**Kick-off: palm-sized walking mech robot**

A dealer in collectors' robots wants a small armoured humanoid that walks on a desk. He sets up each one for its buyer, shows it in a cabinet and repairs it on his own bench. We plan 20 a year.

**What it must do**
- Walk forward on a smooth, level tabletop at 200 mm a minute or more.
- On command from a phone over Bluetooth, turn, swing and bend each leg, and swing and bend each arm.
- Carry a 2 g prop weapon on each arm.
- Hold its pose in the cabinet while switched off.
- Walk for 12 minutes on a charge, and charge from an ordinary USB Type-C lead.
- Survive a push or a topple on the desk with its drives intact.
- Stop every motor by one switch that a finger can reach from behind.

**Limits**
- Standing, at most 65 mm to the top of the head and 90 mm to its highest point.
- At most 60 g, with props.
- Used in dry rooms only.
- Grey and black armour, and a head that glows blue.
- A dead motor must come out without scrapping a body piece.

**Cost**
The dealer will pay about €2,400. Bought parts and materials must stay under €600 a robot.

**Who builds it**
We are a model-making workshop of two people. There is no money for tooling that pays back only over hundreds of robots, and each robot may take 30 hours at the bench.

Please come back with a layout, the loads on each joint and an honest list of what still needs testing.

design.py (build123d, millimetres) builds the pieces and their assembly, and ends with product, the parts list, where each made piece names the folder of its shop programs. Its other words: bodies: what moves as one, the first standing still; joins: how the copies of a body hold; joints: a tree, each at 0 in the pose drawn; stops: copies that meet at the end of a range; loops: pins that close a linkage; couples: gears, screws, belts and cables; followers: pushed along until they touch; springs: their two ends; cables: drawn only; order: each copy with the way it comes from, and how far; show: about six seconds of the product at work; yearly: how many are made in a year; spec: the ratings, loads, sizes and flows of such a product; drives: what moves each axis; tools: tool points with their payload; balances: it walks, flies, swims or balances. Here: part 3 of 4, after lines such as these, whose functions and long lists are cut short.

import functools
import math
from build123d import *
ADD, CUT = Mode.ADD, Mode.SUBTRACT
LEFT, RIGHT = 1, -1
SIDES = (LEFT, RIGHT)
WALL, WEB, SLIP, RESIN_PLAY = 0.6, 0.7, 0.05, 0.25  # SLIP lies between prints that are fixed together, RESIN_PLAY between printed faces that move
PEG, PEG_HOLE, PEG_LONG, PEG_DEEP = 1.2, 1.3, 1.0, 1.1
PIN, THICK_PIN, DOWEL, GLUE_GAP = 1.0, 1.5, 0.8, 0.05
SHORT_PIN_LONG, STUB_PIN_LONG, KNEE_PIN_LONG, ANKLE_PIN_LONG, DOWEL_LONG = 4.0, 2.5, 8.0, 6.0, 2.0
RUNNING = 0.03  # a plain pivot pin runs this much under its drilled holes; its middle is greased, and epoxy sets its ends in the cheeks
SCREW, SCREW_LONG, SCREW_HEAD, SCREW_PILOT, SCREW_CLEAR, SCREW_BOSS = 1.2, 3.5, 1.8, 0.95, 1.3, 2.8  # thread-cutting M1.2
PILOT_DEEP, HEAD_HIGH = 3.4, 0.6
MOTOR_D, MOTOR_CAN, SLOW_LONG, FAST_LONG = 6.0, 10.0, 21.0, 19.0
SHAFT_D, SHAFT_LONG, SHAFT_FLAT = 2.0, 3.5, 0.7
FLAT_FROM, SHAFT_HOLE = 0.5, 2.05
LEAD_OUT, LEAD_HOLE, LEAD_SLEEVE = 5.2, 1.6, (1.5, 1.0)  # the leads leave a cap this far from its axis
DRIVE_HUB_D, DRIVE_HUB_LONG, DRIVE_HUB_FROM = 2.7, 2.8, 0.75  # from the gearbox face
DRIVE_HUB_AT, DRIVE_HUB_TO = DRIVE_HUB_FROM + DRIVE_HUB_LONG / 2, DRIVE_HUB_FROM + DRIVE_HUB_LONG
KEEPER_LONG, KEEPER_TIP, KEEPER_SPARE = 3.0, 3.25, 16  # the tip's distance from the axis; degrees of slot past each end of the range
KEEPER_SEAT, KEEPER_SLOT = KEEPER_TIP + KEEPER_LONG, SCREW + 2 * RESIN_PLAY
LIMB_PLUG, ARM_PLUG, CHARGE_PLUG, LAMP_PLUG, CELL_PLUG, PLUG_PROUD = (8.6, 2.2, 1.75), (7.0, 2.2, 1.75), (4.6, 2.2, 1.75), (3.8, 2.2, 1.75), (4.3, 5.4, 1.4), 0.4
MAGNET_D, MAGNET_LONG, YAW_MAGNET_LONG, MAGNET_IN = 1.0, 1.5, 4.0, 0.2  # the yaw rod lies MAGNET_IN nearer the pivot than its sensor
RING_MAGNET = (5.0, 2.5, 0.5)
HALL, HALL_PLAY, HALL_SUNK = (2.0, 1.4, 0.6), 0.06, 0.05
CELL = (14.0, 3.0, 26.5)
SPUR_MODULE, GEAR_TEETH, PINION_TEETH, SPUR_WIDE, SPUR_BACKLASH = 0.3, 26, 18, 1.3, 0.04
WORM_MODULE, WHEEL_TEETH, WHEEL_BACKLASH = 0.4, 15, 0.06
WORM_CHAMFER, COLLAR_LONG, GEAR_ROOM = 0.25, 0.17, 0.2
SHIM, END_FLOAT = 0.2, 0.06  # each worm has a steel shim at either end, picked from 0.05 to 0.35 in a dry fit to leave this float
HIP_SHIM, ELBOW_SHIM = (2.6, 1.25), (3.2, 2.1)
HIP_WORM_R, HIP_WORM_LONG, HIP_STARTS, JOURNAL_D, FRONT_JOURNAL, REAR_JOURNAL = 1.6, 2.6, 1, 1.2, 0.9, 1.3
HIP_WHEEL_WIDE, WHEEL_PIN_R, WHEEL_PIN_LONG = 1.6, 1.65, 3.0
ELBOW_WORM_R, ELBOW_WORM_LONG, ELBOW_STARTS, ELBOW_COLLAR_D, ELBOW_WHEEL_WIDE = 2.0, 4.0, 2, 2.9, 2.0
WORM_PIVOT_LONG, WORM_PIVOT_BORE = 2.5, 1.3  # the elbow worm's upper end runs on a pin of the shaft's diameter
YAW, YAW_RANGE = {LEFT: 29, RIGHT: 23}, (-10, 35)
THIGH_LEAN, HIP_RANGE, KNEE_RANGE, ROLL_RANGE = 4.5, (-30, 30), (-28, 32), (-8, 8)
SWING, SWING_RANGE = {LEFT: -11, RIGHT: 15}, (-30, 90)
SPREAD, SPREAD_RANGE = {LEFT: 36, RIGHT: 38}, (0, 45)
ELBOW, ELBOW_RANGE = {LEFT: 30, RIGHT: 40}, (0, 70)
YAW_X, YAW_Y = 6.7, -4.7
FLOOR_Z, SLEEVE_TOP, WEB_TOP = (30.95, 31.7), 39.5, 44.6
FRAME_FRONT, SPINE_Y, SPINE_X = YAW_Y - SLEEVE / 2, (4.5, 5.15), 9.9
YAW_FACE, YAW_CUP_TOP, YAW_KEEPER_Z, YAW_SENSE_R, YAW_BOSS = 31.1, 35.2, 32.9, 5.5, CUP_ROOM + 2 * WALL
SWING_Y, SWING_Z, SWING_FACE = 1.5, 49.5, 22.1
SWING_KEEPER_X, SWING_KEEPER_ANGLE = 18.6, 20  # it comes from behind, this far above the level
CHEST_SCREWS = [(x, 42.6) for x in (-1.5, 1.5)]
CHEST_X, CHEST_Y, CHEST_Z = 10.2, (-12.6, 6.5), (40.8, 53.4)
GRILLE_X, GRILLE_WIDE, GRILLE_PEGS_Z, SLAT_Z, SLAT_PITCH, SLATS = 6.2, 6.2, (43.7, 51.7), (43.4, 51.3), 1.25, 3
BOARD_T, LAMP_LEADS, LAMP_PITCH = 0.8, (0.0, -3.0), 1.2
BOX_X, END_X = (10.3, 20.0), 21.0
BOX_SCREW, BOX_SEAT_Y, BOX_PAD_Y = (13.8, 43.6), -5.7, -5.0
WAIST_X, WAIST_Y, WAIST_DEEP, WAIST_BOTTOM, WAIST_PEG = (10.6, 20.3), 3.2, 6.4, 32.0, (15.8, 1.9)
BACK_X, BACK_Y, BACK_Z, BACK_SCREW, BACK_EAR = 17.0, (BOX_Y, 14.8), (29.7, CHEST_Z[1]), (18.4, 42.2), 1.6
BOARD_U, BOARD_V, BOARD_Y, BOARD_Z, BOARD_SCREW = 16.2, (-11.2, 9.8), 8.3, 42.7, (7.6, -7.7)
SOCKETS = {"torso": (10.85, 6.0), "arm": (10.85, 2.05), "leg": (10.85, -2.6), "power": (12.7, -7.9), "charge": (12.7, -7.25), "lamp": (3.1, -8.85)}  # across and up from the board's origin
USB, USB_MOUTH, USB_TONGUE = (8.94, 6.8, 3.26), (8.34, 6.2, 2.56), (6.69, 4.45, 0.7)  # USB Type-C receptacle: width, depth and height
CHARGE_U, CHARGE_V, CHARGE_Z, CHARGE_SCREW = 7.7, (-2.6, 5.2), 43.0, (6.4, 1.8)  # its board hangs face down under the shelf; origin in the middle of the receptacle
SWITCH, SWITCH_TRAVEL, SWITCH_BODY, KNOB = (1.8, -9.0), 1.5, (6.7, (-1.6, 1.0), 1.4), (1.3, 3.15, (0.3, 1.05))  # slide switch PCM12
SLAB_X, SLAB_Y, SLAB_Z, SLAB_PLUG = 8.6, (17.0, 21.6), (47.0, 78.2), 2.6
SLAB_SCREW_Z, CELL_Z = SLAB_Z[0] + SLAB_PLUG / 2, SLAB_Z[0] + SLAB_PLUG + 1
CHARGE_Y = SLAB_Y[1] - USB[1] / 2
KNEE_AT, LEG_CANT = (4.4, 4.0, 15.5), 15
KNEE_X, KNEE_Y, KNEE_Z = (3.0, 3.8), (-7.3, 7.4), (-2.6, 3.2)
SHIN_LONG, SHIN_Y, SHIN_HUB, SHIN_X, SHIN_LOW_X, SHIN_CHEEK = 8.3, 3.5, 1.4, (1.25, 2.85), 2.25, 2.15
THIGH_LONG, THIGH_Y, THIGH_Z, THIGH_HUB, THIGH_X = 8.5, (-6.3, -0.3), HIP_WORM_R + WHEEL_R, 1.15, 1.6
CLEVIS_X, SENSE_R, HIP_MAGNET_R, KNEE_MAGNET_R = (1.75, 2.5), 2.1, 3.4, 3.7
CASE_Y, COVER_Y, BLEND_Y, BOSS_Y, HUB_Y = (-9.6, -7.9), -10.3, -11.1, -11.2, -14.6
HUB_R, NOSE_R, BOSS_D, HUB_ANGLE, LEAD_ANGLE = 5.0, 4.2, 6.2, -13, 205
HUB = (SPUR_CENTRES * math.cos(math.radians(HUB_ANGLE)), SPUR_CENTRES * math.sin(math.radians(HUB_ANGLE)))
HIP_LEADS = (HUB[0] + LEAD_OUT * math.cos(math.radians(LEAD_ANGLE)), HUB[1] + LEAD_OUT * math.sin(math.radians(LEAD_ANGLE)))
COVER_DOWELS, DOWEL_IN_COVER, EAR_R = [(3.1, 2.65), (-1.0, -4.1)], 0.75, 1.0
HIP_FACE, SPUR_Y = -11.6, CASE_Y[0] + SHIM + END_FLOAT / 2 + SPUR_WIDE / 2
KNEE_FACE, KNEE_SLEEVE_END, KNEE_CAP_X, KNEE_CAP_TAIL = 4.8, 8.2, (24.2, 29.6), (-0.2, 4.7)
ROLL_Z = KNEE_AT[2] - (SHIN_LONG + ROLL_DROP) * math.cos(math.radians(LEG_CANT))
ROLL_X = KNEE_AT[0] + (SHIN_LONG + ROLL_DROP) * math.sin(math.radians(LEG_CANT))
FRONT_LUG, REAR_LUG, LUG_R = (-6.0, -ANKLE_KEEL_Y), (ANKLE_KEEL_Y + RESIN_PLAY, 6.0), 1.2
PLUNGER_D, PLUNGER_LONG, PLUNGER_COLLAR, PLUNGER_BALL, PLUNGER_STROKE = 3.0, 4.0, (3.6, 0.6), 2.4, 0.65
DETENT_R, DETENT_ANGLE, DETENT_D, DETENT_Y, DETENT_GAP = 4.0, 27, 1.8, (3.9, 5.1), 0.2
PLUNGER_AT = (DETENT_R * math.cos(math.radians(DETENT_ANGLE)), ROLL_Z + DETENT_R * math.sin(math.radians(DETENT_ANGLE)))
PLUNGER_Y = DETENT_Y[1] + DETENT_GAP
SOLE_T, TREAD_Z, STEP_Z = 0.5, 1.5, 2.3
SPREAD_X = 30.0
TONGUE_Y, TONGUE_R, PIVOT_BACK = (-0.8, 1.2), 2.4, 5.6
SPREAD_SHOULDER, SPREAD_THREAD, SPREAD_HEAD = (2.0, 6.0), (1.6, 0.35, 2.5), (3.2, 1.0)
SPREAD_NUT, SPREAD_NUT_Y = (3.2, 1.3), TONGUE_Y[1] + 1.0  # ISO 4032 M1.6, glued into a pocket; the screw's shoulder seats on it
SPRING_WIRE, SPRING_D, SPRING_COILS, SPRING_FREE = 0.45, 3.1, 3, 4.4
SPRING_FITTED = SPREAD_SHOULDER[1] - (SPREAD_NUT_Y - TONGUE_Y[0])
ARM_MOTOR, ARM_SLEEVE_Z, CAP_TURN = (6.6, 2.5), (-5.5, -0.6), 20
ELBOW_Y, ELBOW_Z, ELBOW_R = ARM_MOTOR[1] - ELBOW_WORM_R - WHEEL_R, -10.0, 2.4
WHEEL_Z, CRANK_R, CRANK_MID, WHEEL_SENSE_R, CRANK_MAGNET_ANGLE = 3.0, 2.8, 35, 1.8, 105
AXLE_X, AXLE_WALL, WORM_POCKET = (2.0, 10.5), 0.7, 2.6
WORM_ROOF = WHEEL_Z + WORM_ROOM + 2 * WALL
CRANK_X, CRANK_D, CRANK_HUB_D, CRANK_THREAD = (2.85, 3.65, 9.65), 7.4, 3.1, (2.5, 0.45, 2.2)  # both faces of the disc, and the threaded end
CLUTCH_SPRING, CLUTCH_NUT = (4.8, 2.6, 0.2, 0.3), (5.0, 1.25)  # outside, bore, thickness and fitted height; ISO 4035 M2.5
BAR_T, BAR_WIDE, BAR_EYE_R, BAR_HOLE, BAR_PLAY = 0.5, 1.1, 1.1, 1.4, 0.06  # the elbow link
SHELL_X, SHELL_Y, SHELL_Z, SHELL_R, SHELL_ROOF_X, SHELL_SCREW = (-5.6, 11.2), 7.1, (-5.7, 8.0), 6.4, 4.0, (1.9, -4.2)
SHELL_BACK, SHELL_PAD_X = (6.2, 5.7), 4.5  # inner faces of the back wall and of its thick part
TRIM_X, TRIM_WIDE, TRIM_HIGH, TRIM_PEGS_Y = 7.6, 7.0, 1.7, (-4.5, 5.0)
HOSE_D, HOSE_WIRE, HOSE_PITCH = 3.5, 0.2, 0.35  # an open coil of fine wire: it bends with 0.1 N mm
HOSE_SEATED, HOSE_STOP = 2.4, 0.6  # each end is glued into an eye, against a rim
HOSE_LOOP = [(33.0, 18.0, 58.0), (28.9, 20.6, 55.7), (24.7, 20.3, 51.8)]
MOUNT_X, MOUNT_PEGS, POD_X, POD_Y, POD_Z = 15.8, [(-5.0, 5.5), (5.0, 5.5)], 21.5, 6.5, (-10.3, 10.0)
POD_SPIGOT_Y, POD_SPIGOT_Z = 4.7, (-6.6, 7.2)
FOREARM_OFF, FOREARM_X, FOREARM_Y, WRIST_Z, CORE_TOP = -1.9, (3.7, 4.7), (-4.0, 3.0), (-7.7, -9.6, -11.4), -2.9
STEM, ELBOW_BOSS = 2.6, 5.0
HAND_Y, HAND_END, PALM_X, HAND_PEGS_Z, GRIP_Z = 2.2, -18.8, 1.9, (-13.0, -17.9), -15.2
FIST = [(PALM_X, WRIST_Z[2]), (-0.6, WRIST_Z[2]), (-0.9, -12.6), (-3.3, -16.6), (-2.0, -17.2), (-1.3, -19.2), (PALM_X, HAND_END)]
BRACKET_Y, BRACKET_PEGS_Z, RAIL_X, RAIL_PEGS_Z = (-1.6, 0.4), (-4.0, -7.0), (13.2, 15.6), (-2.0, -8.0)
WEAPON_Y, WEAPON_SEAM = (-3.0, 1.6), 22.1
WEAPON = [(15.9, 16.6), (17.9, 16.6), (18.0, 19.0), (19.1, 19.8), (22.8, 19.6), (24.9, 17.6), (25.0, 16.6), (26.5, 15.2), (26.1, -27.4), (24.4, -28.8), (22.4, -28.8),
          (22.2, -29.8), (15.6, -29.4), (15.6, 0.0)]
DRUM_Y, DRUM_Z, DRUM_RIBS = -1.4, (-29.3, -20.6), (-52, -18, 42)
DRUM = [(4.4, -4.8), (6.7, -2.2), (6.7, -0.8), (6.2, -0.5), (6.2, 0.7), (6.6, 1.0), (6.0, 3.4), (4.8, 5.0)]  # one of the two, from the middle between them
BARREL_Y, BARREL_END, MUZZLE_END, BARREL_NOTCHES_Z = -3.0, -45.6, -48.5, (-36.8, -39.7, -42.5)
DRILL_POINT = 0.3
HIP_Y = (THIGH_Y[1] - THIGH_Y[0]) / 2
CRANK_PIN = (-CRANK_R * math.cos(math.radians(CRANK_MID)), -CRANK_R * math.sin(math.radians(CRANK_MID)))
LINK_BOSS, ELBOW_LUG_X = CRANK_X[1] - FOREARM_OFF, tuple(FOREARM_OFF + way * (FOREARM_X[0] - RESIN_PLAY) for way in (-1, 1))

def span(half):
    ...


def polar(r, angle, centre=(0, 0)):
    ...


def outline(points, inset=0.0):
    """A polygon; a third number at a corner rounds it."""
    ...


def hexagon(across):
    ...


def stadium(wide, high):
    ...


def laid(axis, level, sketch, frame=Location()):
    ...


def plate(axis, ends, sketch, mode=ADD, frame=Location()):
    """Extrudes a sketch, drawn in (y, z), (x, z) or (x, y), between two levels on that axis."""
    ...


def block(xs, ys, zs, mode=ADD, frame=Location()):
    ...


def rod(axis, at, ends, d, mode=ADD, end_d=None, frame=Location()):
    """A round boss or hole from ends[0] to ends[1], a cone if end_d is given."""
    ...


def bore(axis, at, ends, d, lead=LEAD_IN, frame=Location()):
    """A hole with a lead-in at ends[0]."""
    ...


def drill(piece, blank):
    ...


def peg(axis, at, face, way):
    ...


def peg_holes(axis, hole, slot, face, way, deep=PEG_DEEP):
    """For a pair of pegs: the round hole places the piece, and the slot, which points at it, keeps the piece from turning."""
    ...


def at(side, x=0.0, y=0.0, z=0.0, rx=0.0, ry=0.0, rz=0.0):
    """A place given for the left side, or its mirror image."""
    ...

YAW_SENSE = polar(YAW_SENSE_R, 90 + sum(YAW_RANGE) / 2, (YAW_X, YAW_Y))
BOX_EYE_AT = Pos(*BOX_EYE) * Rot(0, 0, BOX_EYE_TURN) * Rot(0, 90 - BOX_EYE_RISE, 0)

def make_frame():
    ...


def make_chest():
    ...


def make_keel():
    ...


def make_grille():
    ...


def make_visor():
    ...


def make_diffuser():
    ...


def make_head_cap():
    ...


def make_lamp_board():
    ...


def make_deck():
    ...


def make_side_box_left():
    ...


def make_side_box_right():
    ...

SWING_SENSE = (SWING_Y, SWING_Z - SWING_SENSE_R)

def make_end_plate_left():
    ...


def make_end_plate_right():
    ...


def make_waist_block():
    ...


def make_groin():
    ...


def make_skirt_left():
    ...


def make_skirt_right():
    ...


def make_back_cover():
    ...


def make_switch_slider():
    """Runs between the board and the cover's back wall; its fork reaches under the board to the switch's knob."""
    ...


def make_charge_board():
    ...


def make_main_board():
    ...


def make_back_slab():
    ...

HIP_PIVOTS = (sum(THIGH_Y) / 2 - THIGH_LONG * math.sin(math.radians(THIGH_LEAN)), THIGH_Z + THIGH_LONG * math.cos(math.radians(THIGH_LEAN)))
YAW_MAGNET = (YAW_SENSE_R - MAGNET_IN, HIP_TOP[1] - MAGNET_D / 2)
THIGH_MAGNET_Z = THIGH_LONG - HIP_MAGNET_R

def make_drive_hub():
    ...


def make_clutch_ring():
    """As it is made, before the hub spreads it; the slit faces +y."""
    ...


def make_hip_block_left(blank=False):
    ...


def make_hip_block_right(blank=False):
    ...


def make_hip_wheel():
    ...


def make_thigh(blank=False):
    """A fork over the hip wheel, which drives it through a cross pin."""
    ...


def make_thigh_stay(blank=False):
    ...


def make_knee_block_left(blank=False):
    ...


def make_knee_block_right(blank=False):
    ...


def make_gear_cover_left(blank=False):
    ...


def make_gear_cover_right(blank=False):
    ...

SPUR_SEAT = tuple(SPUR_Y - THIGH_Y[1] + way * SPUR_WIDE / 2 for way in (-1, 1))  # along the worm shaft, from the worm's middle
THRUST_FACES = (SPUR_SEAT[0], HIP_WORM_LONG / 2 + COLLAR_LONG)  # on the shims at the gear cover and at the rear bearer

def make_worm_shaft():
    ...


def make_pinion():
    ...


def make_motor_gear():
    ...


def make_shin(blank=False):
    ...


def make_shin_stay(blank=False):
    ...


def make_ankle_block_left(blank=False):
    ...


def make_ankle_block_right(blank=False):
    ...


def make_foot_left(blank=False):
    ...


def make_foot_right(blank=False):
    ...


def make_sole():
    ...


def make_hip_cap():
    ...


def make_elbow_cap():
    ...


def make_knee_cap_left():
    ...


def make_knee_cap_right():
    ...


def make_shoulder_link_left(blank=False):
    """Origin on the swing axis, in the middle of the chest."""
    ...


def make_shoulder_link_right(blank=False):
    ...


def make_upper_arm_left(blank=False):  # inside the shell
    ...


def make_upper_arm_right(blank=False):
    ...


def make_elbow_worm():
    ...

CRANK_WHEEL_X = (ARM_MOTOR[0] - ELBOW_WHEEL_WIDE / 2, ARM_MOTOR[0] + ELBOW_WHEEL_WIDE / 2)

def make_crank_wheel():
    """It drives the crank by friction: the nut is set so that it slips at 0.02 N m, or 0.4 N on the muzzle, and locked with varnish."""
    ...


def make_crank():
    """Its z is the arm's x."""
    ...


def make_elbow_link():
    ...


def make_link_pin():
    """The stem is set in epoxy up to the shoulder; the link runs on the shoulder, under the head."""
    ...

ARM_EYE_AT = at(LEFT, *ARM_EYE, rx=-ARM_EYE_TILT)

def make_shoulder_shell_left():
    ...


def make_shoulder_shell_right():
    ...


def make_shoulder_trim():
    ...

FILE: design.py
def make_box_mount():
    x0, z1 = SHELL_X[1], SHELL_Z[1]
    side = [(-SHELL_Y - 1.4, z1), (-SHELL_Y - 1.4, 2.6), (-5.4, -8.4), (5.4, -8.4), (SHELL_Y, 2.6), (SHELL_Y, z1)]
    with BuildPart() as mount:
        plate("x", (x0, MOUNT_X), outline(side))
        plate("x", (x0 + 0.2, MOUNT_X), outline([(-6.2, z1), (-5.6, 10.2), (5.6, 10.2), (6.2, z1)]))  # cap
        plate("x", (x0 + 0.6, MOUNT_X - 0.4), outline([(-1.5, 10.2), (-0.4, 11.6), (4.2, 11.6), (5.0, 10.2)]))
        rod("y", (13.6, 10.0), (-6.4, -2.0), 1.7)
        plate("x", (x0 + WALL, MOUNT_X), outline(side, WALL + 0.1), CUT)
        for place in MOUNT_PEGS:
            rod("x", place, (x0 - WALL, x0), PEG)
        mirror(about=Plane.YZ, mode=Mode.REPLACE)
    return mount.part


def make_shoulder_box():
    with BuildPart() as pod:
        block((MOUNT_X, POD_X), span(POD_Y), POD_Z)
        chamfer(pod.edges(), 0.15)
        loft([laid("x", POD_X + h, outline([(-POD_Y + 0.3 + h, -8.8 + h), (POD_Y - 0.3 - h, -8.8 + h), (POD_Y - 0.3 - h, 8.2 - h), (-POD_Y + 0.3 + h, 8.2 - h)])) for h in (0, 0.35)])
        block((MOUNT_X - 1, MOUNT_X), span(POD_SPIGOT_Y), POD_SPIGOT_Z)
        block((MOUNT_X + WALL, POD_X - WALL), span(POD_Y - WALL), (POD_Z[0] + WALL, POD_Z[1] - WALL), CUT)
        block((MOUNT_X - 1, MOUNT_X + WALL), span(POD_SPIGOT_Y - WALL), (POD_SPIGOT_Z[0] + WALL, POD_SPIGOT_Z[1] - WALL), CUT)
        mirror(about=Plane.YZ, mode=Mode.REPLACE)
    return pod.part


def make_forearm(blank=False):
    (y0, y1), (z0, z1, z2) = FOREARM_Y, WRIST_Z
    with BuildPart() as forearm:
        for way in (-1, 1):
            xs = (way * FOREARM_X[0], way * FOREARM_X[1])
            plate("x", xs, outline([(y0, z1), (y0, -1.4, 1), (-1.6, 1.75), (1.9, 1.4), (y1, -2.4, 1), (y1, z1)]))
            rod("x", (0, 0), xs, 2 * ELBOW_R)
            rod("x", (0, 0), (xs[1], way * ELBOW_BOSS), 2.4)
            rod("x", CRANK_PIN, (xs[1], way * LINK_BOSS), 2.3)  # boss of the link pin
        pegs = [(sum(BRACKET_Y) / 2, z) for z in BRACKET_PEGS_Z]
        peg_holes("x", *pegs, FOREARM_X[1], -1, FOREARM_X[1] - FOREARM_X[0])  # in the cheek that takes the weapon's bracket
        for place in pegs:
            rod("x", place, (-FOREARM_X[0], -FOREARM_X[1]), PEG_HOLE, CUT)
        block(span(FOREARM_X[0]), FOREARM_Y, (z1, z0))
        plate("y", (y0 + 0.7, y1 - 0.5), outline([(-4.2, z1), (4.2, z1), (3.9, z2), (-3.9, z2)]))
        block(span(STEM / 2 + 0.05), span(STEM / 2 + 0.05), (z2, z0), CUT)
        drill("forearm", blank)
    return forearm.part


def make_forearm_core():
    half = FOREARM_X[0] - 0.05
    with BuildPart() as core:
        block(span(half), (FOREARM_Y[0] + 0.6, FOREARM_Y[1] - 0.4), (WRIST_Z[0], CORE_TOP))
        block(span(half - WALL), (FOREARM_Y[0] + 0.6 + WALL, FOREARM_Y[1]), (WRIST_Z[0] + WALL, CORE_TOP - WALL), CUT)
        block(span(STEM / 2), span(STEM / 2), (WRIST_Z[0] - 1.2, WRIST_Z[0]))
    return core.part


def hand_fittings(sides):
    block(span(STEM / 2), span(STEM / 2), (WRIST_Z[2], WRIST_Z[2] + 2.2))
    for side in sides:
        for z in HAND_PEGS_Z:
            peg("x", (0, z), side * PALM_X, side)


def make_hand():
    with BuildPart() as hand:
        plate("y", span(HAND_Y - 0.2), outline(FIST))
        block((-0.4, PALM_X), span(HAND_Y), (-17.2, -13.9), CUT)
        for y in (-0.7, 0.7):
            block((-3.5, 0), (y - 0.12, y + 0.12), (-19.5, -18.3), CUT)  # gaps between the fingers
        hand_fittings([LEFT])
    return hand.part


def make_gun_hand():
    with BuildPart() as hand:
        block(span(PALM_X), span(HAND_Y), (HAND_END, WRIST_Z[2]))
        block(span(1.15), span(HAND_Y), (GRIP_Z - 1.65, GRIP_Z + 1.65), CUT)
        hand_fittings(SIDES)
    return hand.part


def make_hand_plate():
    with BuildPart() as guard:
        block((PALM_X, FOREARM_X[1]), span(HAND_Y), (HAND_END, WRIST_Z[2] - 0.4))
        chamfer(guard.faces().sort_by(Axis.X)[-1].edges(), 0.25)
        peg_holes("x", *((0, z) for z in reversed(HAND_PEGS_Z)), PALM_X, 1)
    return guard.part


def make_gun():
    (z0, z1), under = DRUM_Z, -HAND_Y
    with BuildPart() as gun:
        plate("x", span(2.2), outline([(FOREARM_Y[0] - 0.1, -9.1), (-6.5, -9.1), (-6.5, z0), (0.5, z0), (0.5, HAND_END - 0.6), (under, HAND_END - 0.6), (under, WRIST_Z[2] - 0.5), (FOREARM_Y[0] - 0.1, WRIST_Z[2] - 0.5)]))
        plate("x", span(1.45), outline([(-6.5, -11.2), (-8.0, -12.4), (-8.0, -28.6), (-6.5, z0)]))  # sight rail
        block(span(1.1), (under, HAND_Y - 0.4), (GRIP_Z - 1.6, GRIP_Z + 1.6))  # grip
        drums = [(x, DRUM_Y + y) for x, y in DRUM] + [(-x, DRUM_Y + y) for x, y in reversed(DRUM)]
        plate("z", DRUM_Z, outline(drums))
        for side in SIDES:
            for angle in DRUM_RIBS:
                block((side * 1.6, side * 4.9), span(0.3), (z0 - 0.4, z0), frame=at(side, 1, DRUM_Y, rz=angle))
            rod("x", (-6.5, -26.8), (side * 1.4, side * 2.9), 1.7)  # hinge knuckle
            block((side * 2.2, side * 3.0), (-6.7, -6.0), (-26, -22))
        plate("z", (z0 + 1.0, z1 - WALL), outline(drums, WALL + SLIP), CUT)
        block(span(2.5), (DRUM_Y, DRUM_Y + 6), (z0 + 1.0, z1 - 2), CUT)  # drain opening underneath
        block(span(1.6), (-5.8, under - WALL), (z1 - WALL, WRIST_Z[2] - 1.2), CUT)
        # barrel shroud, notched, and muzzle
        plate("z", (BARREL_END, z0), outline([(x, BARREL_Y + y) for x, y in ((-1.4, -2), (1.4, -2), (2, -1.2), (2, 1.2), (1.4, 2), (-1.4, 2), (-2, 1.2), (-2, -1.2))]))
        for z in BARREL_NOTCHES_Z:
            block(span(2.1), (BARREL_Y - 2.1, BARREL_Y - 0.7), (z - 0.6, z + 0.6), CUT)
        block(span(2.1), (BARREL_Y - 2.1, BARREL_Y - 0.7), (BARREL_END, BARREL_END + 0.9), CUT)
        block(span(1.0), (BARREL_Y - 2.1, BARREL_Y - 1.0), (-33, z0 - 0.5), CUT)  # ejection port
        rod("z", (0, BARREL_Y), (MUZZLE_END, z0), 2.8)
        rod("z", (0, BARREL_Y), (MUZZLE_END, z0 + 1.1), 1.3, CUT)
    return gun.part


def make_weapon_bracket():
    x0, y = FOREARM_X[1], sum(BRACKET_Y) / 2
    with BuildPart() as bracket:
        plate("y", BRACKET_Y, outline([(x0, -9.5), (RAIL_X[0], -10.0), (RAIL_X[0], 0.4), (6.8, 0.4), (6.8, -3.0), (x0, -3.0)]))
        for z in (-2.3, -5.4):
            block((6.5, 9.8), BRACKET_Y, (z - 0.55, z + 0.55), CUT)
        for z in BRACKET_PEGS_Z:
            peg("x", (y, z), x0, -1)
        for z in RAIL_PEGS_Z:
            peg("x", (y, z), RAIL_X[0], 1)
    return bracket.part


WEAPON_ROOM = [(17.1, 15.6), (25.7, 14.8), (25.4, -27.0), (23.8, -28.1), (16.3, -28.6), (16.3, 0.0)]


def make_weapon():
    y0, y1 = WEAPON_Y
    with BuildPart() as weapon:
        plate("y", WEAPON_Y, outline(WEAPON))
        plate("y", (y0 - 0.6, y0), outline([(15.7, -18.5), (23.2, -18.9), (22.9, -27.4), (22.2, -29.7), (15.7, -29.3)]))  # muzzle block
        plate("y", (y0 - 0.4, y0), outline([(16.0, 16.5), (WEAPON_SEAM, 16.5), (WEAPON_SEAM, 13.5), (WEAPON_SEAM - 0.1, -18.9), (15.7, -18.6), (15.7, 0)]))
        plate("y", (y0, y0 + 0.15), outline([(WEAPON_SEAM, 13.6), (WEAPON_SEAM + 0.3, 13.6), (WEAPON_SEAM + 0.2, -18.6), (WEAPON_SEAM - 0.1, -18.6)]), CUT)  # seam
        plate("y", (BRACKET_Y[0] - 0.3, BRACKET_Y[1] + 0.3), outline([(RAIL_X[0], 0.4), (RAIL_X[0], -18.1), (RAIL_X[0] + 0.9, -19.2), (RAIL_X[1], -19.2), (RAIL_X[1], 0.0)]))  # rail
        plate("y", (y0 + 0.75, y1), outline(WEAPON_ROOM), CUT)
        bore("y", (20.1, 18.3), WEAPON_Y, 1.1)  # lifting eye
        rod("y", (16.9, -19.9), (y0 - 0.9, y0 - 0.6), 1.3)
        peg_holes("x", *((sum(BRACKET_Y) / 2, z) for z in RAIL_PEGS_Z), RAIL_X[0], 1)
    return weapon.part


def make_weapon_back():
    y1 = WEAPON_Y[1]
    with BuildPart() as back:
        plate("y", (y1, y1 + WALL), outline([(16.9, 16.0), (24.3, 16.0), (24.5, 18.4), (25.5, 18.4), (25.6, 15.4), (26.3, 14.8), (25.9, -27.6), (24.0, -28.5), (16.0, -29.0), (16.0, 0.0)]))
        plate("x", (24.5, 25.5), outline([(y1 + WALL, 18.4), (y1 + 2, 16), (y1 + WALL, 11)]))  # rib behind the tab
        for z0, z1 in ((10, 14.6), (-26.8, -22)):
            block((24.7, 25.35), (y1 - 1, y1), (z0, z1))  # locating lips
    return back.part


# ================================================================ Bought parts
def gearmotor(long):
    """Origin on the gearbox face, shaft toward +z. Its inside is left out"""
    with BuildPart() as case:
        rod("z", (0, 0), (0, -long), MOTOR_D)
        chamfer(case.edges().filter_by(GeomType.CIRCLE), 0.1)
        seam = MOTOR_CAN - long
        revolve(Plane.XZ * outline([(MOTOR_D / 2 - 0.1, seam - 0.1), (MOTOR_D, seam - 0.1), (MOTOR_D, seam + 0.1), (MOTOR_D / 2 - 0.1, seam + 0.1)]), Axis.Z, mode=CUT)
        block(span(0.6), (-MOTOR_D, 0.3 - MOTOR_D / 2), (seam + 0.5, seam + 1.2), CUT)  # latch window
        rod("z", (0, 0), (0, -2), SHAFT_D + 0.04, CUT)
    return case.part


def make_slow_motor():
    return gearmotor(SLOW_LONG)


def make_fast_motor():
    return gearmotor(FAST_LONG)


def make_motor_shaft():
    with BuildPart() as shaft:
        rod("z", (0, 0), (-2, SHAFT_LONG), SHAFT_D)
        block(span(SHAFT_D), (SHAFT_FLAT, SHAFT_D), (FLAT_FROM, SHAFT_LONG), CUT)
    return shaft.part


def make_pin(d, long, under=RUNNING):
    with BuildPart() as pin:
        rod("z", (0, 0), (0, long), d - under)
        chamfer(pin.edges().filter_by(GeomType.CIRCLE), 0.08)
    return pin.part


def make_screw(d, long, head, high):
    with BuildPart() as screw:
        Cylinder(head / 2, high, align=(Align.CENTER, Align.CENTER, Align.MIN))
        fillet(screw.edges().group_by(Axis.Z)[-1], high * 0.35)
        block(span(head), span(d / 8), (high / 2, high), CUT)
        Cylinder(d / 2, long, align=(Align.CENTER, Align.CENTER, Align.MAX))
        chamfer(screw.edges().group_by(Axis.Z)[0], d / 8)
    return screw.part


def make_spread_screw():
    (d, long), (thread, _, threaded) = SPREAD_SHOULDER, SPREAD_THREAD
    with BuildPart() as screw:
        add(make_screw(thread, long + threaded, *SPREAD_HEAD))
        rod("z", (0, 0), (0, -long), d)
    return screw.part


def make_spread_spring():
    with BuildPart() as spring:
        rod("z", (0, 0), (0, SPRING_FITTED), SPRING_D)
        rod("z", (0, 0), (0, SPRING_FITTED), SPRING_D - 2 * SPRING_WIRE, CUT)
    return spring.part


def make_shim(outside, inside):
    with BuildPart() as shim:
        rod("z", (0, 0), span(SHIM / 2), outside)
        rod("z", (0, 0), span(SHIM / 2), inside, CUT)
    return shim.part


CONE_SLOPE = math.atan(2 * DRILL_POINT)
BALL_PROUD = DETENT_GAP + DRILL_POINT * DETENT_D + 0.01 - PLUNGER_BALL / 2 * (1 / math.cos(CONE_SLOPE) - 1)  # as it sits in the cone


def make_plunger():
    """Origin on the collar's face, the ball toward +z. Its spring is left out"""
    (collar, thick), r, lip = PLUNGER_COLLAR, PLUNGER_BALL / 2, 0.15
    with BuildPart() as body:
        rod("z", (0, 0), (0, -PLUNGER_LONG), PLUNGER_D)
        chamfer(body.edges().group_by(Axis.Z)[0], 0.2)
        rod("z", (0, 0), (0, -thick), collar)
        rod("z", (0, 0), (0, -lip), 2 * math.sqrt(r ** 2 - (r - PLUNGER_STROKE - lip) ** 2), CUT)  # rolled in over the ball
        rod("z", (0, 0), (-lip, -PLUNGER_BALL), PLUNGER_BALL + 0.05, CUT)
    return body.part


def make_plunger_ball():
    with BuildPart() as ball:
        Sphere(PLUNGER_BALL / 2)
    return ball.part


def make_usb_socket():
    """USB Type-C, seated on z = 0, its mouth toward -y. The four legs that are soldered through the board are left out"""
    middle, mouth = Pos(0, 0, USB[2] / 2), -USB[1] / 2
    with BuildPart() as socket:
        plate("y", span(USB[1] / 2), stadium(USB[0], USB[2]), frame=middle)
        plate("y", (mouth, mouth + USB_MOUTH[1]), stadium(USB_MOUTH[0], USB_MOUTH[2]), CUT, middle)
        block(span(USB_TONGUE[0] / 2), (mouth + USB_MOUTH[1] - USB_TONGUE[1], mouth + USB_MOUTH[1]), span(USB_TONGUE[2] / 2), frame=middle)
    return socket.part


def make_clutch_spring():
    outside, inside, thick, high = CLUTCH_SPRING
    with BuildPart() as spring:
        revolve(Plane.XZ * outline([(outside / 2, 0), (outside / 2, thick), (inside / 2, high), (inside / 2, high - thick)]), Axis.Z)
    return spring.part


def make_nut(d, across, high):
    with BuildPart() as nut:
        plate("z", (0, high), hexagon(across))
        rod("z", (0, 0), (0, high), d, CUT)
    return nut.part


def make_ring_magnet():
    with BuildPart() as ring:
        rod("z", (0, 0), (0, RING_MAGNET[2]), RING_MAGNET[0])
        rod("z", (0, 0), (0, RING_MAGNET[2]), RING_MAGNET[1], CUT)
    return ring.part


def make_magnet(long):
    with BuildPart() as magnet:
        Cylinder(MAGNET_D / 2, long)
    return magnet.part


def make_hall_sensor():
    """Origin on the sensing face."""
    with BuildPart() as sensor:
        Box(*HALL, align=(Align.CENTER, Align.CENTER, Align.MIN))
    return sensor.part


def make_lead_sleeve():
    with BuildPart() as sleeve:
        ends = (COVER_Y, HIP_FACE - FAST_LONG + 0.4)
        rod("y", (0, 0), ends, LEAD_SLEEVE[0])
        rod("y", (0, 0), ends, LEAD_SLEEVE[1], CUT)
    return sleeve.part


def hose_path():
    arm_end, arm_mouth, box_end, box_mouth = ((eye * Pos(0, 0, z)).position for eye in (arm(LEFT) * ARM_EYE_AT, BOX_EYE_AT) for z in (0, HOSE_SEATED))
    first, last = Edge.make_line(arm_end, arm_mouth), Edge.make_line(box_mouth, box_end)
    return Wire([first, Edge.make_spline([arm_mouth, *map(Vector, HOSE_LOOP), box_mouth], [first % 1, last % 0], scale=False), last])


def make_hose():
    path = hose_path()
    rings, across, stations = 2 * round(path.length / HOSE_PITCH), Vector(0, 1, 0), []
    for k in range(rings + 1):
        ahead = path % (k / rings)
        across = (across - ahead * across.dot(ahead)).normalized()
        stations.append(Plane(path @ (k / rings), across, ahead))
    with BuildPart() as hose:
        loft([plane * Face(Wire.make_circle((HOSE_D - HOSE_WIRE * (1 - k % 2)) / 2)) for k, plane in enumerate(stations)], ruled=True)
        loft([plane * Face(Wire.make_circle(HOSE_D / 2 - HOSE_WIRE)) for plane in (stations[0].offset(-1), *stations[3:-1:4], stations[-1].offset(1))], ruled=True, mode=CUT)
    return hose.part


def make_slide_switch():
    """Seated on z = 0, its knob toward -y."""
    (long, deep, high), (wide, _, (low, top)) = SWITCH_BODY, KNOB
    with BuildPart() as case:
        block(span(long / 2), deep, (0, high))
        block(span((wide + SWITCH_TRAVEL) / 2), (deep[0], 0), (low - 0.02, top + 0.02), CUT)
    return case.part


def make_switch_knob():
    with BuildPart() as knob:
        block(span(KNOB[0] / 2), (-KNOB[1], 0), KNOB[2])
    return knob.part


def plug_body(size, mode=ADD, tight=0.0):
    long, deep, high = size
    block(span(long / 2 - 0.6 + tight), span(deep / 2 - 0.4 + tight), (0.4, high), mode)
    block(span(0.4), (0, deep / 2), (0.8, high), mode)  # key


def make_socket(size):
    with BuildPart() as socket:
        Box(*size, align=(Align.CENTER, Align.CENTER, Align.MIN))
        plug_body(size, CUT)
    return socket.part


def make_plug(size):
    long, deep, high = size
    with BuildPart() as plug:
        plug_body(size, tight=0.01)
        block(span(long / 2 - 0.2), span(deep / 2 - 0.2), (high, high + PLUG_PROUD))
    return plug.part


def make_cell():
    with BuildPart() as cell:
        block(span(CELL[0] / 2), (0, CELL[1]), (2.5, CELL[2]))
        fillet(cell.edges().filter_by(Axis.Z), 0.9)
        block(span(CELL[0] / 2 - 0.8), (0.15, CELL[1] - 0.15), (0, 2.5))  # protection board under tape
    return cell.part


def hip(s):
    return at(s, YAW_X, YAW_Y, rz=YAW[s])


def knee(s):
    return hip(s) * at(s, *KNEE_AT, ry=-LEG_CANT)


def hip_pivots(s):
    return knee(s) * Pos(0, *HIP_PIVOTS)


def thigh(s, which):
    return knee(s) * at(s, 0, THIGH_Y[which], THIGH_Z, rx=THIGH_LEAN)


def ankle(s):
    return knee(s) * Pos(0, 0, -SHIN_LONG)


def foot(s):
    return hip(s) * at(s, ROLL_X, KNEE_AT[1])


def shoulder(s):
    return at(s, 0, SWING_Y, SWING_Z, rx=-SWING[s])


def arm(s):
    return shoulder(s) * at(s, SPREAD_X, ry=-SPREAD[s])


def forearm(s):
    return arm(s) * at(s, FOREARM_OFF, ELBOW_Y, ELBOW_Z, rx=-ELBOW[s])


def crank(s):
    return arm(s) * at(s, 0, ELBOW_Y, WHEEL_Z, rx=90 + CRANK_MID - ELBOW[s])


def on_crank(x, y=0.0, z=0.0, axis="+x"):
    return lambda s: crank(s) * along(s, axis, x, y, z)


def link_eye(s):
    """The link's lower pivot, on the face of the forearm's boss."""
    return arm(s) * at(s, CRANK_X[1], *polar(CRANK_R, 180 + CRANK_MID - ELBOW[s], (ELBOW_Y, ELBOW_Z)))


def turned(s):
    """Half a turn, for pieces that serve both sides."""
    return Rot(0, 0, 0 if s == LEFT else 180)


def along(s, axis, x=0.0, y=0.0, z=0.0):
    """A place whose z points along "+x", "-y" and so on; for x and y, its y points up."""
    turn = {"+x": (90, 90, 0), "-x": (90, -90, 0), "+y": (90, 180, 0), "-y": (90, 0, 0), "+z": (0, 0, 0), "-z": (0, 180, 0)}[axis]
    return at(s, x, y, z, *turn)


HIP_RATIO, ELBOW_RATIO = WHEEL_TEETH / HIP_STARTS, WHEEL_TEETH / ELBOW_STARTS
WORM_SPIN = -HIP_RATIO * THIGH_LEAN


def worm_shaft(s):
    return knee(s) * at(s, 0, THIGH_Y[1], rx=-90) * Rot(0, 0, WORM_SPIN)


def gear_spin(s):
    """Turns the motor gear so that a tooth stands in a gap of the pinion."""
    line = -HUB_ANGLE if s == LEFT else 180 + HUB_ANGLE
    return line + 180 + 180 / GEAR_TEETH + (line - WORM_SPIN) * PINION_TEETH / GEAR_TEETH


def hip_motor(s):
    return knee(s) * at(s, HUB[0], HIP_FACE, HUB[1], rx=-90)


def knee_motor(s):
    return knee(s) * along(s, "-x", KNEE_FACE, -SHIN_Y)


def yaw_shaft(s):
    return hip(s) * along(s, "-z", z=YAW_FACE) * at(s, rz=90)


def swing_shaft(s):
    return shoulder(s) * along(s, "+x", SWING_FACE) * at(s, rz=-90)


def plunger(s):
    return foot(s) * along(s, "-y", PLUNGER_AT[0], PLUNGER_Y, PLUNGER_AT[1])


def elbow_motor(s):
    return arm(s) * at(s, *ARM_MOTOR)


def elbow_rotor(s):
    return elbow_motor(s) * Rot(0, 0, ELBOW_RATIO * (ELBOW[s] - CRANK_MID))


MAIN_BOARD = along(LEFT, "+y", 0, BOARD_Y, BOARD_Z)
SWITCH_SEAT = MAIN_BOARD * Location((*SWITCH, 0), (0, 180, 0))
CHARGE_BOARD = Location((0, CHARGE_Y, CHARGE_Z), (180, 0, 0))
TEETH_DOWN = Rot(0, 90, 0)  # lays a worm wheel's axis along x, with its first tooth toward -z


def seat(name):
    """Where a socket stands on the main board, for either side."""
    return lambda s: MAIN_BOARD * Pos(-s * SOCKETS[name][0], SOCKETS[name][1], BOARD_T)


def each(piece, *places):
    """Copies at each of the places, left and right in turn."""
    return [place(s) * piece for place in places for s in SIDES]


if __name__ == "__main__":
    here = Location()
    slow, fast, output = make_slow_motor(), make_fast_motor(), make_motor_shaft()
    hand_plate, cover_screw = make_hand_plate(), make_screw(SCREW, SCREW_LONG, SCREW_HEAD, HEAD_HIGH)

    clutches = [lambda s, shaft=shaft: shaft(s) * Pos(0, 0, DRIVE_HUB_AT) for shaft in (yaw_shaft, knee_motor, swing_shaft)]
    assembly = Compound(children=[
        here * make_frame(),  # Frame-1
        here * make_chest(),  # Chest-1
        here * make_keel(),  # Keel-1
        *each(make_grille(), lambda s: at(s, GRILLE_X)),  # Grille
        Pos(0, 0, CHEST_Z[1]) * make_lamp_board(),  # Lamp board-1
        here * make_visor(),  # Visor-1
        here * make_diffuser(),  # Diffuser-1
        here * make_head_cap(),  # Head cap-1
        here * make_deck(),  # Deck-1
        here * make_side_box_left(),  # Side box left-1
        here * make_side_box_right(),  # Side box right-1
        here * make_end_plate_left(),  # End plate left-1
        here * make_end_plate_right(),  # End plate right-1
        *each(make_waist_block(), lambda s: Pos(0, WAIST_Y) * turned(s)),  # Waist block
        here * make_groin(),  # Groin-1
        here * make_skirt_left(),  # Skirt left-1
        here * make_skirt_right(),  # Skirt right-1
        MAIN_BOARD * make_main_board(),  # Main board-1
        *each(make_socket(LIMB_PLUG), seat("torso"), seat("leg")),  # Limb socket
        *each(make_plug(LIMB_PLUG), seat("torso"), seat("leg")),  # Limb plug
        *each(make_socket(ARM_PLUG), seat("arm")),  # Arm socket
        *each(make_plug(ARM_PLUG), seat("arm")),  # Arm plug
        seat("lamp")(LEFT) * make_socket(LAMP_PLUG),  # Lamp socket-1
        seat("lamp")(LEFT) * make_plug(LAMP_PLUG),  # Lamp plug-1
        seat("power")(LEFT) * make_socket(CELL_PLUG),  # Cell socket-1
        seat("power")(LEFT) * make_plug(CELL_PLUG),  # Cell plug-1
        seat("charge")(RIGHT) * make_socket(CHARGE_PLUG),  # Charge socket-1
        seat("charge")(RIGHT) * make_plug(CHARGE_PLUG),  # Charge plug-1
        CHARGE_BOARD * make_charge_board(),  # Charge board-1
        CHARGE_BOARD * Pos(0, 0, BOARD_T) * make_usb_socket(),  # USB socket-1
        SWITCH_SEAT * make_slide_switch(),  # Slide switch-1
        Pos(-SWITCH_TRAVEL / 2, 0) * SWITCH_SEAT * make_switch_knob(),  # Switch knob-1
        Pos(-SWITCH[0] - SWITCH_TRAVEL / 2, 0) * make_switch_slider(),  # Switch slider-1
        here * make_back_cover(),  # Back cover-1
        here * make_back_slab(),  # Back slab-1
        Pos(0, SLAB_Y[0] + WALL, CELL_Z) * make_cell(),  # Cell-1
        hip_pivots(LEFT) * make_hip_block_left(),  # Hip block left-1
        hip_pivots(RIGHT) * make_hip_block_right(),  # Hip block right-1
        *each(make_thigh(), lambda s: thigh(s, 1)),  # Thigh
        *each(make_hip_wheel(), lambda s: thigh(s, 1) * TEETH_DOWN),  # Hip wheel
        *each(make_thigh_stay(), lambda s: thigh(s, 0) * turned(s)),  # Thigh stay
        knee(LEFT) * make_knee_block_left(),  # Knee block left-1
        knee(RIGHT) * make_knee_block_right(),  # Knee block right-1
        knee(LEFT) * make_gear_cover_left(),  # Gear cover left-1
        knee(RIGHT) * make_gear_cover_right(),  # Gear cover right-1
        knee(LEFT) * make_knee_cap_left(),  # Knee cap left-1
        knee(RIGHT) * make_knee_cap_right(),  # Knee cap right-1
        *each(make_lead_sleeve(), lambda s: knee(s) * at(s, HIP_LEADS[0], 0, HIP_LEADS[1])),  # Lead sleeve
        *each(make_worm_shaft(), worm_shaft),  # Worm shaft
        *each(make_pinion(), lambda s: worm_shaft(s) * Pos(0, 0, sum(SPUR_SEAT) / 2)),  # Pinion
        *each(make_motor_gear(), lambda s: hip_motor(s) * Pos(0, 0, SPUR_Y - HIP_FACE) * Rot(0, 0, gear_spin(s))),  # Motor gear
        *each(make_shin(), lambda s: knee(s) * Pos(0, -SHIN_Y) * turned(s)),  # Shin
        *each(make_shin_stay(), lambda s: knee(s) * Pos(0, SHIN_Y) * turned(s)),  # Shin stay
        ankle(LEFT) * make_ankle_block_left(),  # Ankle block left-1
        ankle(RIGHT) * make_ankle_block_right(),  # Ankle block right-1
        foot(LEFT) * make_foot_left(),  # Foot left-1
        foot(RIGHT) * make_foot_right(),  # Foot right-1
        *each(make_sole(), lambda s: foot(s) * Location((0, 0, SOLE_T / 2), (0, 0 if s == LEFT else 180, 0))),  # Sole
        shoulder(LEFT) * make_shoulder_link_left(),  # Shoulder link left-1
        shoulder(RIGHT) * make_shoulder_link_right(),  # Shoulder link right-1
        arm(LEFT) * make_upper_arm_left(),  # Upper arm left-1
        arm(RIGHT) * make_upper_arm_right(),  # Upper arm right-1
        arm(LEFT) * make_shoulder_shell_left(),  # Shoulder shell left-1
        arm(RIGHT) * make_shoulder_shell_right(),  # Shoulder shell right-1
        *each(make_shoulder_trim(), lambda s: arm(s) * at(s, TRIM_X, 0, SHELL_Z[1])),  # Shoulder trim
        here * make_hose(),  # Hose-1
        arm(RIGHT) * make_box_mount(),  # Box mount-1
        arm(RIGHT) * make_shoulder_box(),  # Shoulder box-1
        *each(make_elbow_worm(), lambda s: elbow_rotor(s) * Pos(0, 0, WHEEL_Z)),  # Elbow worm
        *each(make_crank_wheel(), lambda s: crank(s) * at(s, ARM_MOTOR[0]) * TEETH_DOWN),  # Crank wheel
        *each(make_crank(), on_crank(0)),  # Crank
        *each(make_clutch_spring(), on_crank(CRANK_WHEEL_X[1])),  # Clutch spring
        *each(make_nut(CRANK_THREAD[0], *CLUTCH_NUT), on_crank(CRANK_WHEEL_X[1] + CLUTCH_SPRING[3])),  # Clutch nut
        *each(make_elbow_link(), lambda s: link_eye(s) * along(s, "+x", BAR_PLAY / 2)),  # Elbow link
        *each(make_link_pin(), lambda s: link_eye(s) * along(s, "+x"), on_crank(CRANK_X[1], 0, CRANK_R)),  # Link pin
        *each(make_forearm(), forearm),  # Forearm
        *each(make_forearm_core(), forearm),  # Forearm core
        forearm(LEFT) * make_hand(),  # Hand-1
        forearm(RIGHT) * make_gun_hand(),  # Gun hand-1
        *[place * hand_plate for place in (forearm(LEFT), forearm(RIGHT) * turned(RIGHT), forearm(RIGHT))],  # Hand plate
        forearm(RIGHT) * make_gun(),  # Gun-1
        forearm(LEFT) * make_weapon_bracket(),  # Weapon bracket-1
        forearm(LEFT) * make_weapon(),  # Weapon-1
        forearm(LEFT) * make_weapon_back(),  # Weapon back-1
        *each(make_hip_cap(), lambda s: hip_motor(s) * at(s, z=-FAST_LONG, rz=-90 - LEAD_ANGLE)),  # Hip cap
        *each(make_elbow_cap(), lambda s: elbow_motor(s) * at(s, z=-FAST_LONG, rz=-CAP_TURN)),  # Elbow cap
        *each(slow, lambda s: along(s, "-z", YAW_X, YAW_Y, YAW_FACE), knee_motor, lambda s: along(s, "+x", SWING_FACE, SWING_Y, SWING_Z)),  # Slow motor
        *each(output, yaw_shaft, knee_motor, swing_shaft),  # Slow motor shaft
        *each(make_drive_hub(), *clutches),  # Drive hub
        *each(make_clutch_ring(), *clutches),  # Clutch ring
        *each(fast, hip_motor, elbow_motor),  # Fast motor
        *each(output, lambda s: hip_motor(s) * Rot(0, 0, gear_spin(s)), elbow_rotor),  # Fast motor shaft
        *each(make_pin(PIN, 2 * CLEVIS_X[1]), *(lambda s, k=k, z=z: thigh(s, k) * along(s, "+x", -CLEVIS_X[1], 0, z) for z in (0, THIGH_LONG) for k in (0, 1))),  # Thigh pin
        *each(make_pin(THICK_PIN, STUB_PIN_LONG), lambda s: knee(s) * along(s, "+x", -SHIN_X[0] - STUB_PIN_LONG, -SHIN_Y)),  # Knee stub pin
        *each(make_pin(THICK_PIN, KNEE_PIN_LONG), lambda s: knee(s) * along(s, "+x", 0.1 - KNEE_X[1], SHIN_Y)),  # Knee pin
        *each(make_pin(THICK_PIN, ANKLE_PIN_LONG), *(lambda s, y=y: ankle(s) * along(s, "+x", -ANKLE_PIN_LONG / 2, y) for y in (-SHIN_Y, SHIN_Y))),  # Ankle pin
        *each(make_pin(PIN, SHORT_PIN_LONG), lambda s: foot(s) * along(s, "+y", 0, FRONT_LUG[0] + 0.2, ROLL_Z), lambda s: foot(s) * along(s, "-y", 0, REAR_LUG[1] - 0.2, ROLL_Z)),  # Short pin
        *each(make_pin(PIN, WHEEL_PIN_LONG), lambda s: thigh(s, 1) * along(s, "+x", -WHEEL_PIN_LONG / 2, 0, WHEEL_PIN_R)),  # Wheel pin
        *each(make_pin(PIN, AXLE_X[1] - AXLE_X[0]), on_crank(AXLE_X[1], axis="-x")),  # Crank axle
        *each(make_pin(PIN, 2 * ELBOW_BOSS), lambda s: forearm(s) * along(s, "+x", -ELBOW_BOSS)),  # Elbow pin
        *each(make_pin(DOWEL, DOWEL_LONG), *(lambda s, x=x, z=z: knee(s) * along(s, "+y", x, CASE_Y[0] - DOWEL_IN_COVER, z) for x, z in COVER_DOWELS)),  # Cover dowel
        *each(make_pin(SHAFT_D, WORM_PIVOT_LONG, 0), lambda s: elbow_motor(s) * Pos(0, 0, WORM_ROOF - WORM_PIVOT_LONG)),  # Worm pivot
        *each(make_shim(*HIP_SHIM), *(lambda s, z=z: worm_shaft(s) * Pos(0, 0, z) for z in (THRUST_FACES[0] - SHIM / 2, THRUST_FACES[1] + SHIM / 2))),  # Hip shim
        *each(make_shim(*ELBOW_SHIM), *(lambda s, z=z: elbow_rotor(s) * Pos(0, 0, WHEEL_Z + z) for z in span(ELBOW_WORM_LONG / 2 + COLLAR_LONG + SHIM / 2))),  # Elbow shim
        *each(make_plunger(), plunger),  # Ankle plunger
        *each(make_plunger_ball(), lambda s: plunger(s) * Pos(0, 0, BALL_PROUD - PLUNGER_BALL / 2)),  # Ankle plunger ball
        *each(make_spread_screw(), lambda s: arm(s) * along(s, "-y", 0, TONGUE_Y[0] - SPRING_FITTED)),  # Spread screw
        *each(make_nut(SPREAD_THREAD[0], *SPREAD_NUT), lambda s: arm(s) * along(s, "+y", 0, SPREAD_NUT_Y)),  # Spread nut
        *each(make_spread_spring(), lambda s: arm(s) * along(s, "-y", 0, TONGUE_Y[0])),  # Spread spring
        *each(cover_screw, lambda s: along(s, "-y", BOX_SCREW[0], BOX_SEAT_Y, BOX_SCREW[1]), lambda s: along(s, "+y", BACK_SCREW[0], BACK_Y[0] + WEB, BACK_SCREW[1]),
              lambda s: along(s, "+y", BOARD_SCREW[0], BOARD_Y + BOARD_T, BOARD_Z + BOARD_SCREW[1]), lambda s: arm(s) * along(s, "+y", SHELL_SCREW[0], SHELL_BACK[1] + WEB, SHELL_SCREW[1])),  # Cover screw
        *[along(LEFT, "+y", x, FRAME_FRONT + WEB, z) * cover_screw for x, z in CHEST_SCREWS],  # Cover screw
        along(LEFT, "+y", 0, SLAB_Y[1], SLAB_SCREW_Z) * cover_screw,  # Cover screw
        *each(cover_screw, lambda s: CHARGE_BOARD * at(s, *CHARGE_SCREW, BOARD_T)),  # Cover screw
        *each(make_screw(SCREW, KEEPER_LONG, SCREW_HEAD, HEAD_HIGH), lambda s: along(s, "+x", YAW_X + KEEPER_SEAT, YAW_Y, YAW_KEEPER_Z),
              lambda s: at(s, SWING_KEEPER_X, SWING_Y, SWING_Z, rx=SWING_KEEPER_ANGLE) * along(s, "+y", 0, KEEPER_SEAT)),  # Keeper screw
        *each(make_magnet(YAW_MAGNET_LONG), lambda s: hip(s) * along(s, "+x", 0, *YAW_MAGNET)),  # Yaw magnet
        *each(make_magnet(MAGNET_LONG), lambda s: thigh(s, 0) * along(s, "+x", THIGH_X - MAGNET_LONG / 2, 0, THIGH_MAGNET_Z),
              lambda s: knee(s) * along(s, "+x", SHIN_X[1] - MAGNET_LONG / 2, SHIN_Y, -KNEE_MAGNET_R), on_crank(CRANK_X[0] + MAGNET_LONG / 2, *polar(CRANK_R, 90 + CRANK_MAGNET_ANGLE))),  # Magnet
        *each(make_ring_magnet(), lambda s: swing_shaft(s) * Pos(0, 0, DRIVE_HUB_FROM - RING_MAGNET[2])),  # Swing magnet
        *each(make_hall_sensor(), lambda s: along(s, "+z", *YAW_SENSE, FLOOR_Z[1]), lambda s: hip_pivots(s) * along(s, "+x", CLEVIS_X[0] + HALL_SUNK, -HIP_Y, -SENSE_R),
              lambda s: knee(s) * along(s, "+x", KNEE_X[0] + HALL_SUNK, SHIN_Y, -SENSE_R), lambda s: arm(s) * along(s, "-x", AXLE_X[0] + HALL[2], ELBOW_Y, WHEEL_Z - WHEEL_SENSE_R),
              lambda s: along(s, "-x", END_X - HALL_SUNK, *SWING_SENSE)),  # Hall sensor
    ])


# ================================================================ Product
GREY, BLACK, DARK = "#a9a9a8 paint", "#17171a paint", "#3b3b40 paint"
PRINTED = {
    GREY: ["Chest", "Keel", "Head cap", "Deck", "Side box left", "Side box right", "End plate left", "End plate right", "Waist block", "Skirt left", "Skirt right", "Back cover",
           "Knee block left", "Knee block right", "Gear cover left", "Gear cover right", "Knee cap left", "Knee cap right", "Ankle block left", "Ankle block right",
           "Foot left", "Foot right", "Hip cap", "Elbow cap", "Shoulder shell left", "Shoulder shell right", "Shoulder trim", "Box mount", "Shoulder box", "Forearm", "Hand plate", "Weapon back"],
    BLACK: ["Grille", "Back slab", "Hand", "Gun hand", "Weapon bracket", "Weapon"],
    "#28282c paint": ["Gun"],
    DARK: ["Groin"],
    "#17171a plastic": ["Frame", "Visor", "Hip block left", "Hip block right", "Thigh", "Shin", "Shin stay", "Shoulder link left", "Shoulder link right",
                        "Upper arm left", "Upper arm right", "Forearm core", "Switch slider"],
    "#77777a plastic": ["Thigh stay"],
    "#1e6bff clear plastic": ["Diffuser"],
}
SLOW_MOTOR = "planetary gear motor 6 x 21 mm, 700:1, 3.7 V 0.3 W, 15 ohm, 55 rpm unloaded, 0.015 N m"
FAST_MOTOR = "planetary gear motor 6 x 19 mm, 136:1, 3.7 V 0.3 W, 15 ohm, 300 rpm unloaded, 0.008 N m"
SLIDE_SWITCH = "slide switch PCM12, SPDT, 6 V 0.3 A, with detent"
PLUNGER = "ball spring plunger GN 614, smooth with collar, 3 x 4, ball 2.4, stroke 0.65, 1.8 to 3.5 N, stainless"


def made(name, material, finish):
    return {"folder": name.lower().replace(" ", "_"), "material": material, "finish": finish}


def male(d, pitch, long, plain=0):
    return [{"male": True, "d": d, "pitch": pitch, "from": [0, 0, -plain], "to": [0, 0, -plain - long]}]


def hinge_pin(d, long, finish="stainless steel"):
    return {"bought": f"ground pin {d - RUNNING:g} x {long:g}, stainless", "material": "stainless steel 303", "finish": finish, "grams": round(0.006 * d * d * long, 3)}


def shim(outside, inside):
    return {"bought": f"shim washer {inside:g} x {outside:g} x {SHIM:g}, from a set of 0.05 to 0.35", "material": "stainless spring steel 301", "finish": "stainless steel"}


PIECES = {
    **{name: made(name, "resin", finish) for finish, names in PRINTED.items() for name in names},
    **{name: made(name, "brass C360", "brass") for name in ("Hip wheel", "Crank wheel", "Pinion", "Drive hub")},
    **{name: made(name, "stainless steel 303", "stainless steel") for name in ("Worm shaft", "Elbow worm", "Link pin")},
    "Crank": made("Crank", "brass C360", "blackened brass") | {
        "threads": [{"male": True, "d": CRANK_THREAD[0], "pitch": CRANK_THREAD[1], "from": [0, 0, CRANK_X[2]], "to": [0, 0, CRANK_X[2] - CRANK_THREAD[2]]}]},
    "Clutch ring": made("Clutch ring", "stainless spring steel 301", "stainless steel") | {"flexible": True},
    "Spread spring": made("Spread spring", "spring steel", "steel"),
    "Motor gear": made("Motor gear", "acetal (POM)", "white plastic"),
    "Elbow link": made("Elbow link", "phosphor bronze", "blackened bronze"),
    "Sole": made("Sole", "rubber NR", "#6c6c6c rubber"),
    "Main board": made("Main board", "FR4", "green"),
    "Charge board": made("Charge board", "FR4", "green"),
    "Lamp board": made("Lamp board", "FR4", "green"),
    "Slow motor": {"bought": SLOW_MOTOR, "material": "steel, copper and plastic", "finish": "#1b1b1e plastic", "grams": 1.25},
    "Slow motor shaft": {"bought": SLOW_MOTOR, "material": "PA6-GF30", "finish": "black plastic", "grams": 0.03},
    "Fast motor": {"bought": FAST_MOTOR, "material": "steel, copper and plastic", "finish": "#1b1b1e plastic", "grams": 1.2},
    "Fast motor shaft": {"bought": FAST_MOTOR, "material": "PA6-GF30", "finish": "black plastic", "grams": 0.03},
    "Thigh pin": hinge_pin(PIN, 2 * CLEVIS_X[1]),
    "Wheel pin": hinge_pin(PIN, WHEEL_PIN_LONG),
    "Crank axle": hinge_pin(PIN, AXLE_X[1] - AXLE_X[0]),
    "Short pin": hinge_pin(PIN, SHORT_PIN_LONG, "blackened steel"),
    "Elbow pin": hinge_pin(PIN, 2 * ELBOW_BOSS),
    "Knee stub pin": hinge_pin(THICK_PIN, STUB_PIN_LONG, "blackened steel"),
    "Knee pin": hinge_pin(THICK_PIN, KNEE_PIN_LONG, "blackened steel"),
    "Ankle pin": hinge_pin(THICK_PIN, ANKLE_PIN_LONG, "blackened steel"),
    "Cover dowel": hinge_pin(DOWEL, DOWEL_LONG),
    "Worm pivot": {"bought": f"ground pin {SHAFT_D:g} x {WORM_PIVOT_LONG:g}, bronze", "material": "phosphor bronze", "finish": "bronze", "grams": 0.07},
    "Hip shim": shim(*HIP_SHIM),
    "Elbow shim": shim(*ELBOW_SHIM),
    "Ankle plunger": {"bought": PLUNGER, "material": "stainless steel 303", "finish": "stainless steel", "grams": 0.09},
    "Ankle plunger ball": {"bought": PLUNGER, "material": "stainless steel 420", "finish": "stainless steel", "grams": 0.056},
    "Spread screw": {"bought": "shoulder screw M1.6 x 2.5, shoulder 2 x 6, head 3.2, slotted, stainless, with locking patch", "material": "stainless steel 303", "finish": "stainless steel", "grams": 0.23,
                     "threads": male(*SPREAD_THREAD, SPREAD_SHOULDER[1])},
    "Spread nut": {"bought": "ISO4032 M1.6", "finish": "stainless steel"},
    "Cover screw": {"bought": "thread-cutting micro screw M1.2 x 3.5, head 1.8, slotted", "material": "steel", "finish": "blackened steel", "grams": 0.03, "threads": male(SCREW, -0.25, SCREW_LONG)},
    "Keeper screw": {"bought": "thread-cutting micro screw M1.2 x 3, head 1.8, slotted, flat tip, with locking patch", "material": "steel", "finish": "blackened steel", "grams": 0.03, "threads": male(SCREW, -0.25, KEEPER_LONG)},
    "Clutch spring": {"bought": "disc spring 4.8 x 2.6 x 0.2, free height 0.37, 45 N at 0.3", "material": "stainless spring steel 301", "finish": "stainless steel", "grams": 0.02},
    "Clutch nut": {"bought": "ISO4035 M2.5", "finish": "blackened steel"},
    "Magnet": {"bought": "neodymium rod magnet 1 x 1.5, axial", "material": "neodymium", "finish": "nickel", "grams": 0.009},
    "Yaw magnet": {"bought": "neodymium rod magnet 1 x 4, axial", "material": "neodymium", "finish": "nickel", "grams": 0.024},
    "Swing magnet": {"bought": "neodymium ring magnet 5 x 2.5 x 0.5, diametral", "material": "neodymium", "finish": "nickel", "grams": 0.055},
    "Hall sensor": {"bought": "three-axis Hall angle sensor, I2C with four addresses, 3 V 2 mA, to 80 mT, 2 x 1.4 x 0.6, with flat four-core leads AWG 36", "material": "epoxy", "finish": "black plastic", "grams": 0.01},
    "Hose": {"bought": "flexible spring conduit 3.5 outside, wire 0.2, open wound at 0.35 pitch, cut to length", "material": "stainless spring steel 301", "finish": "blackened steel", "flexible": True, "grams": 0.26},
    "USB socket": {"bought": "USB Type-C receptacle GCT USB4125, 6 pins, with four through-hole legs, 20000 matings", "material": "stainless steel 304", "finish": "stainless steel", "grams": 0.45},
    "Slide switch": {"bought": SLIDE_SWITCH, "material": "PA6", "finish": "stainless steel", "grams": 0.05},
    "Switch knob": {"bought": SLIDE_SWITCH, "material": "PA6", "finish": "black plastic", "grams": 0.005},
    "Lead sleeve": {"bought": "PVC sleeving 1.5 x 1.0, cut to length", "material": "PVC", "finish": "black plastic"},
    **{f"{name} {half}": {"bought": f"{series} {kind}", "material": "PA6", "finish": "white plastic"}
       for name, series in (("Limb", "JST SUR 0.8 mm 8-way"), ("Arm", "JST SUR 0.8 mm 6-way"), ("Charge", "JST SUR 0.8 mm 3-way"), ("Lamp", "JST SUR 0.8 mm 2-way"), ("Cell", "JST ACH 1.2 mm 3-way"))
       for half, kind in (("socket", "board header"), ("plug", "keyed plug"))},
    "Cell": {"bought": "lithium polymer pouch cell 301424, 3.7 V, 70 mAh, 25 C, with protection board (cuts at 2 A) and 10 k thermistor", "material": "foil pouch, lithium polymer", "finish": "silver foil", "grams": 1.9},
}

NAME = {LEFT: "left", RIGHT: "right"}


def spot(place, x=0.0, y=0.0, z=0.0):
    return [round(v, 4) for v in (place * Pos(x, y, z)).position]
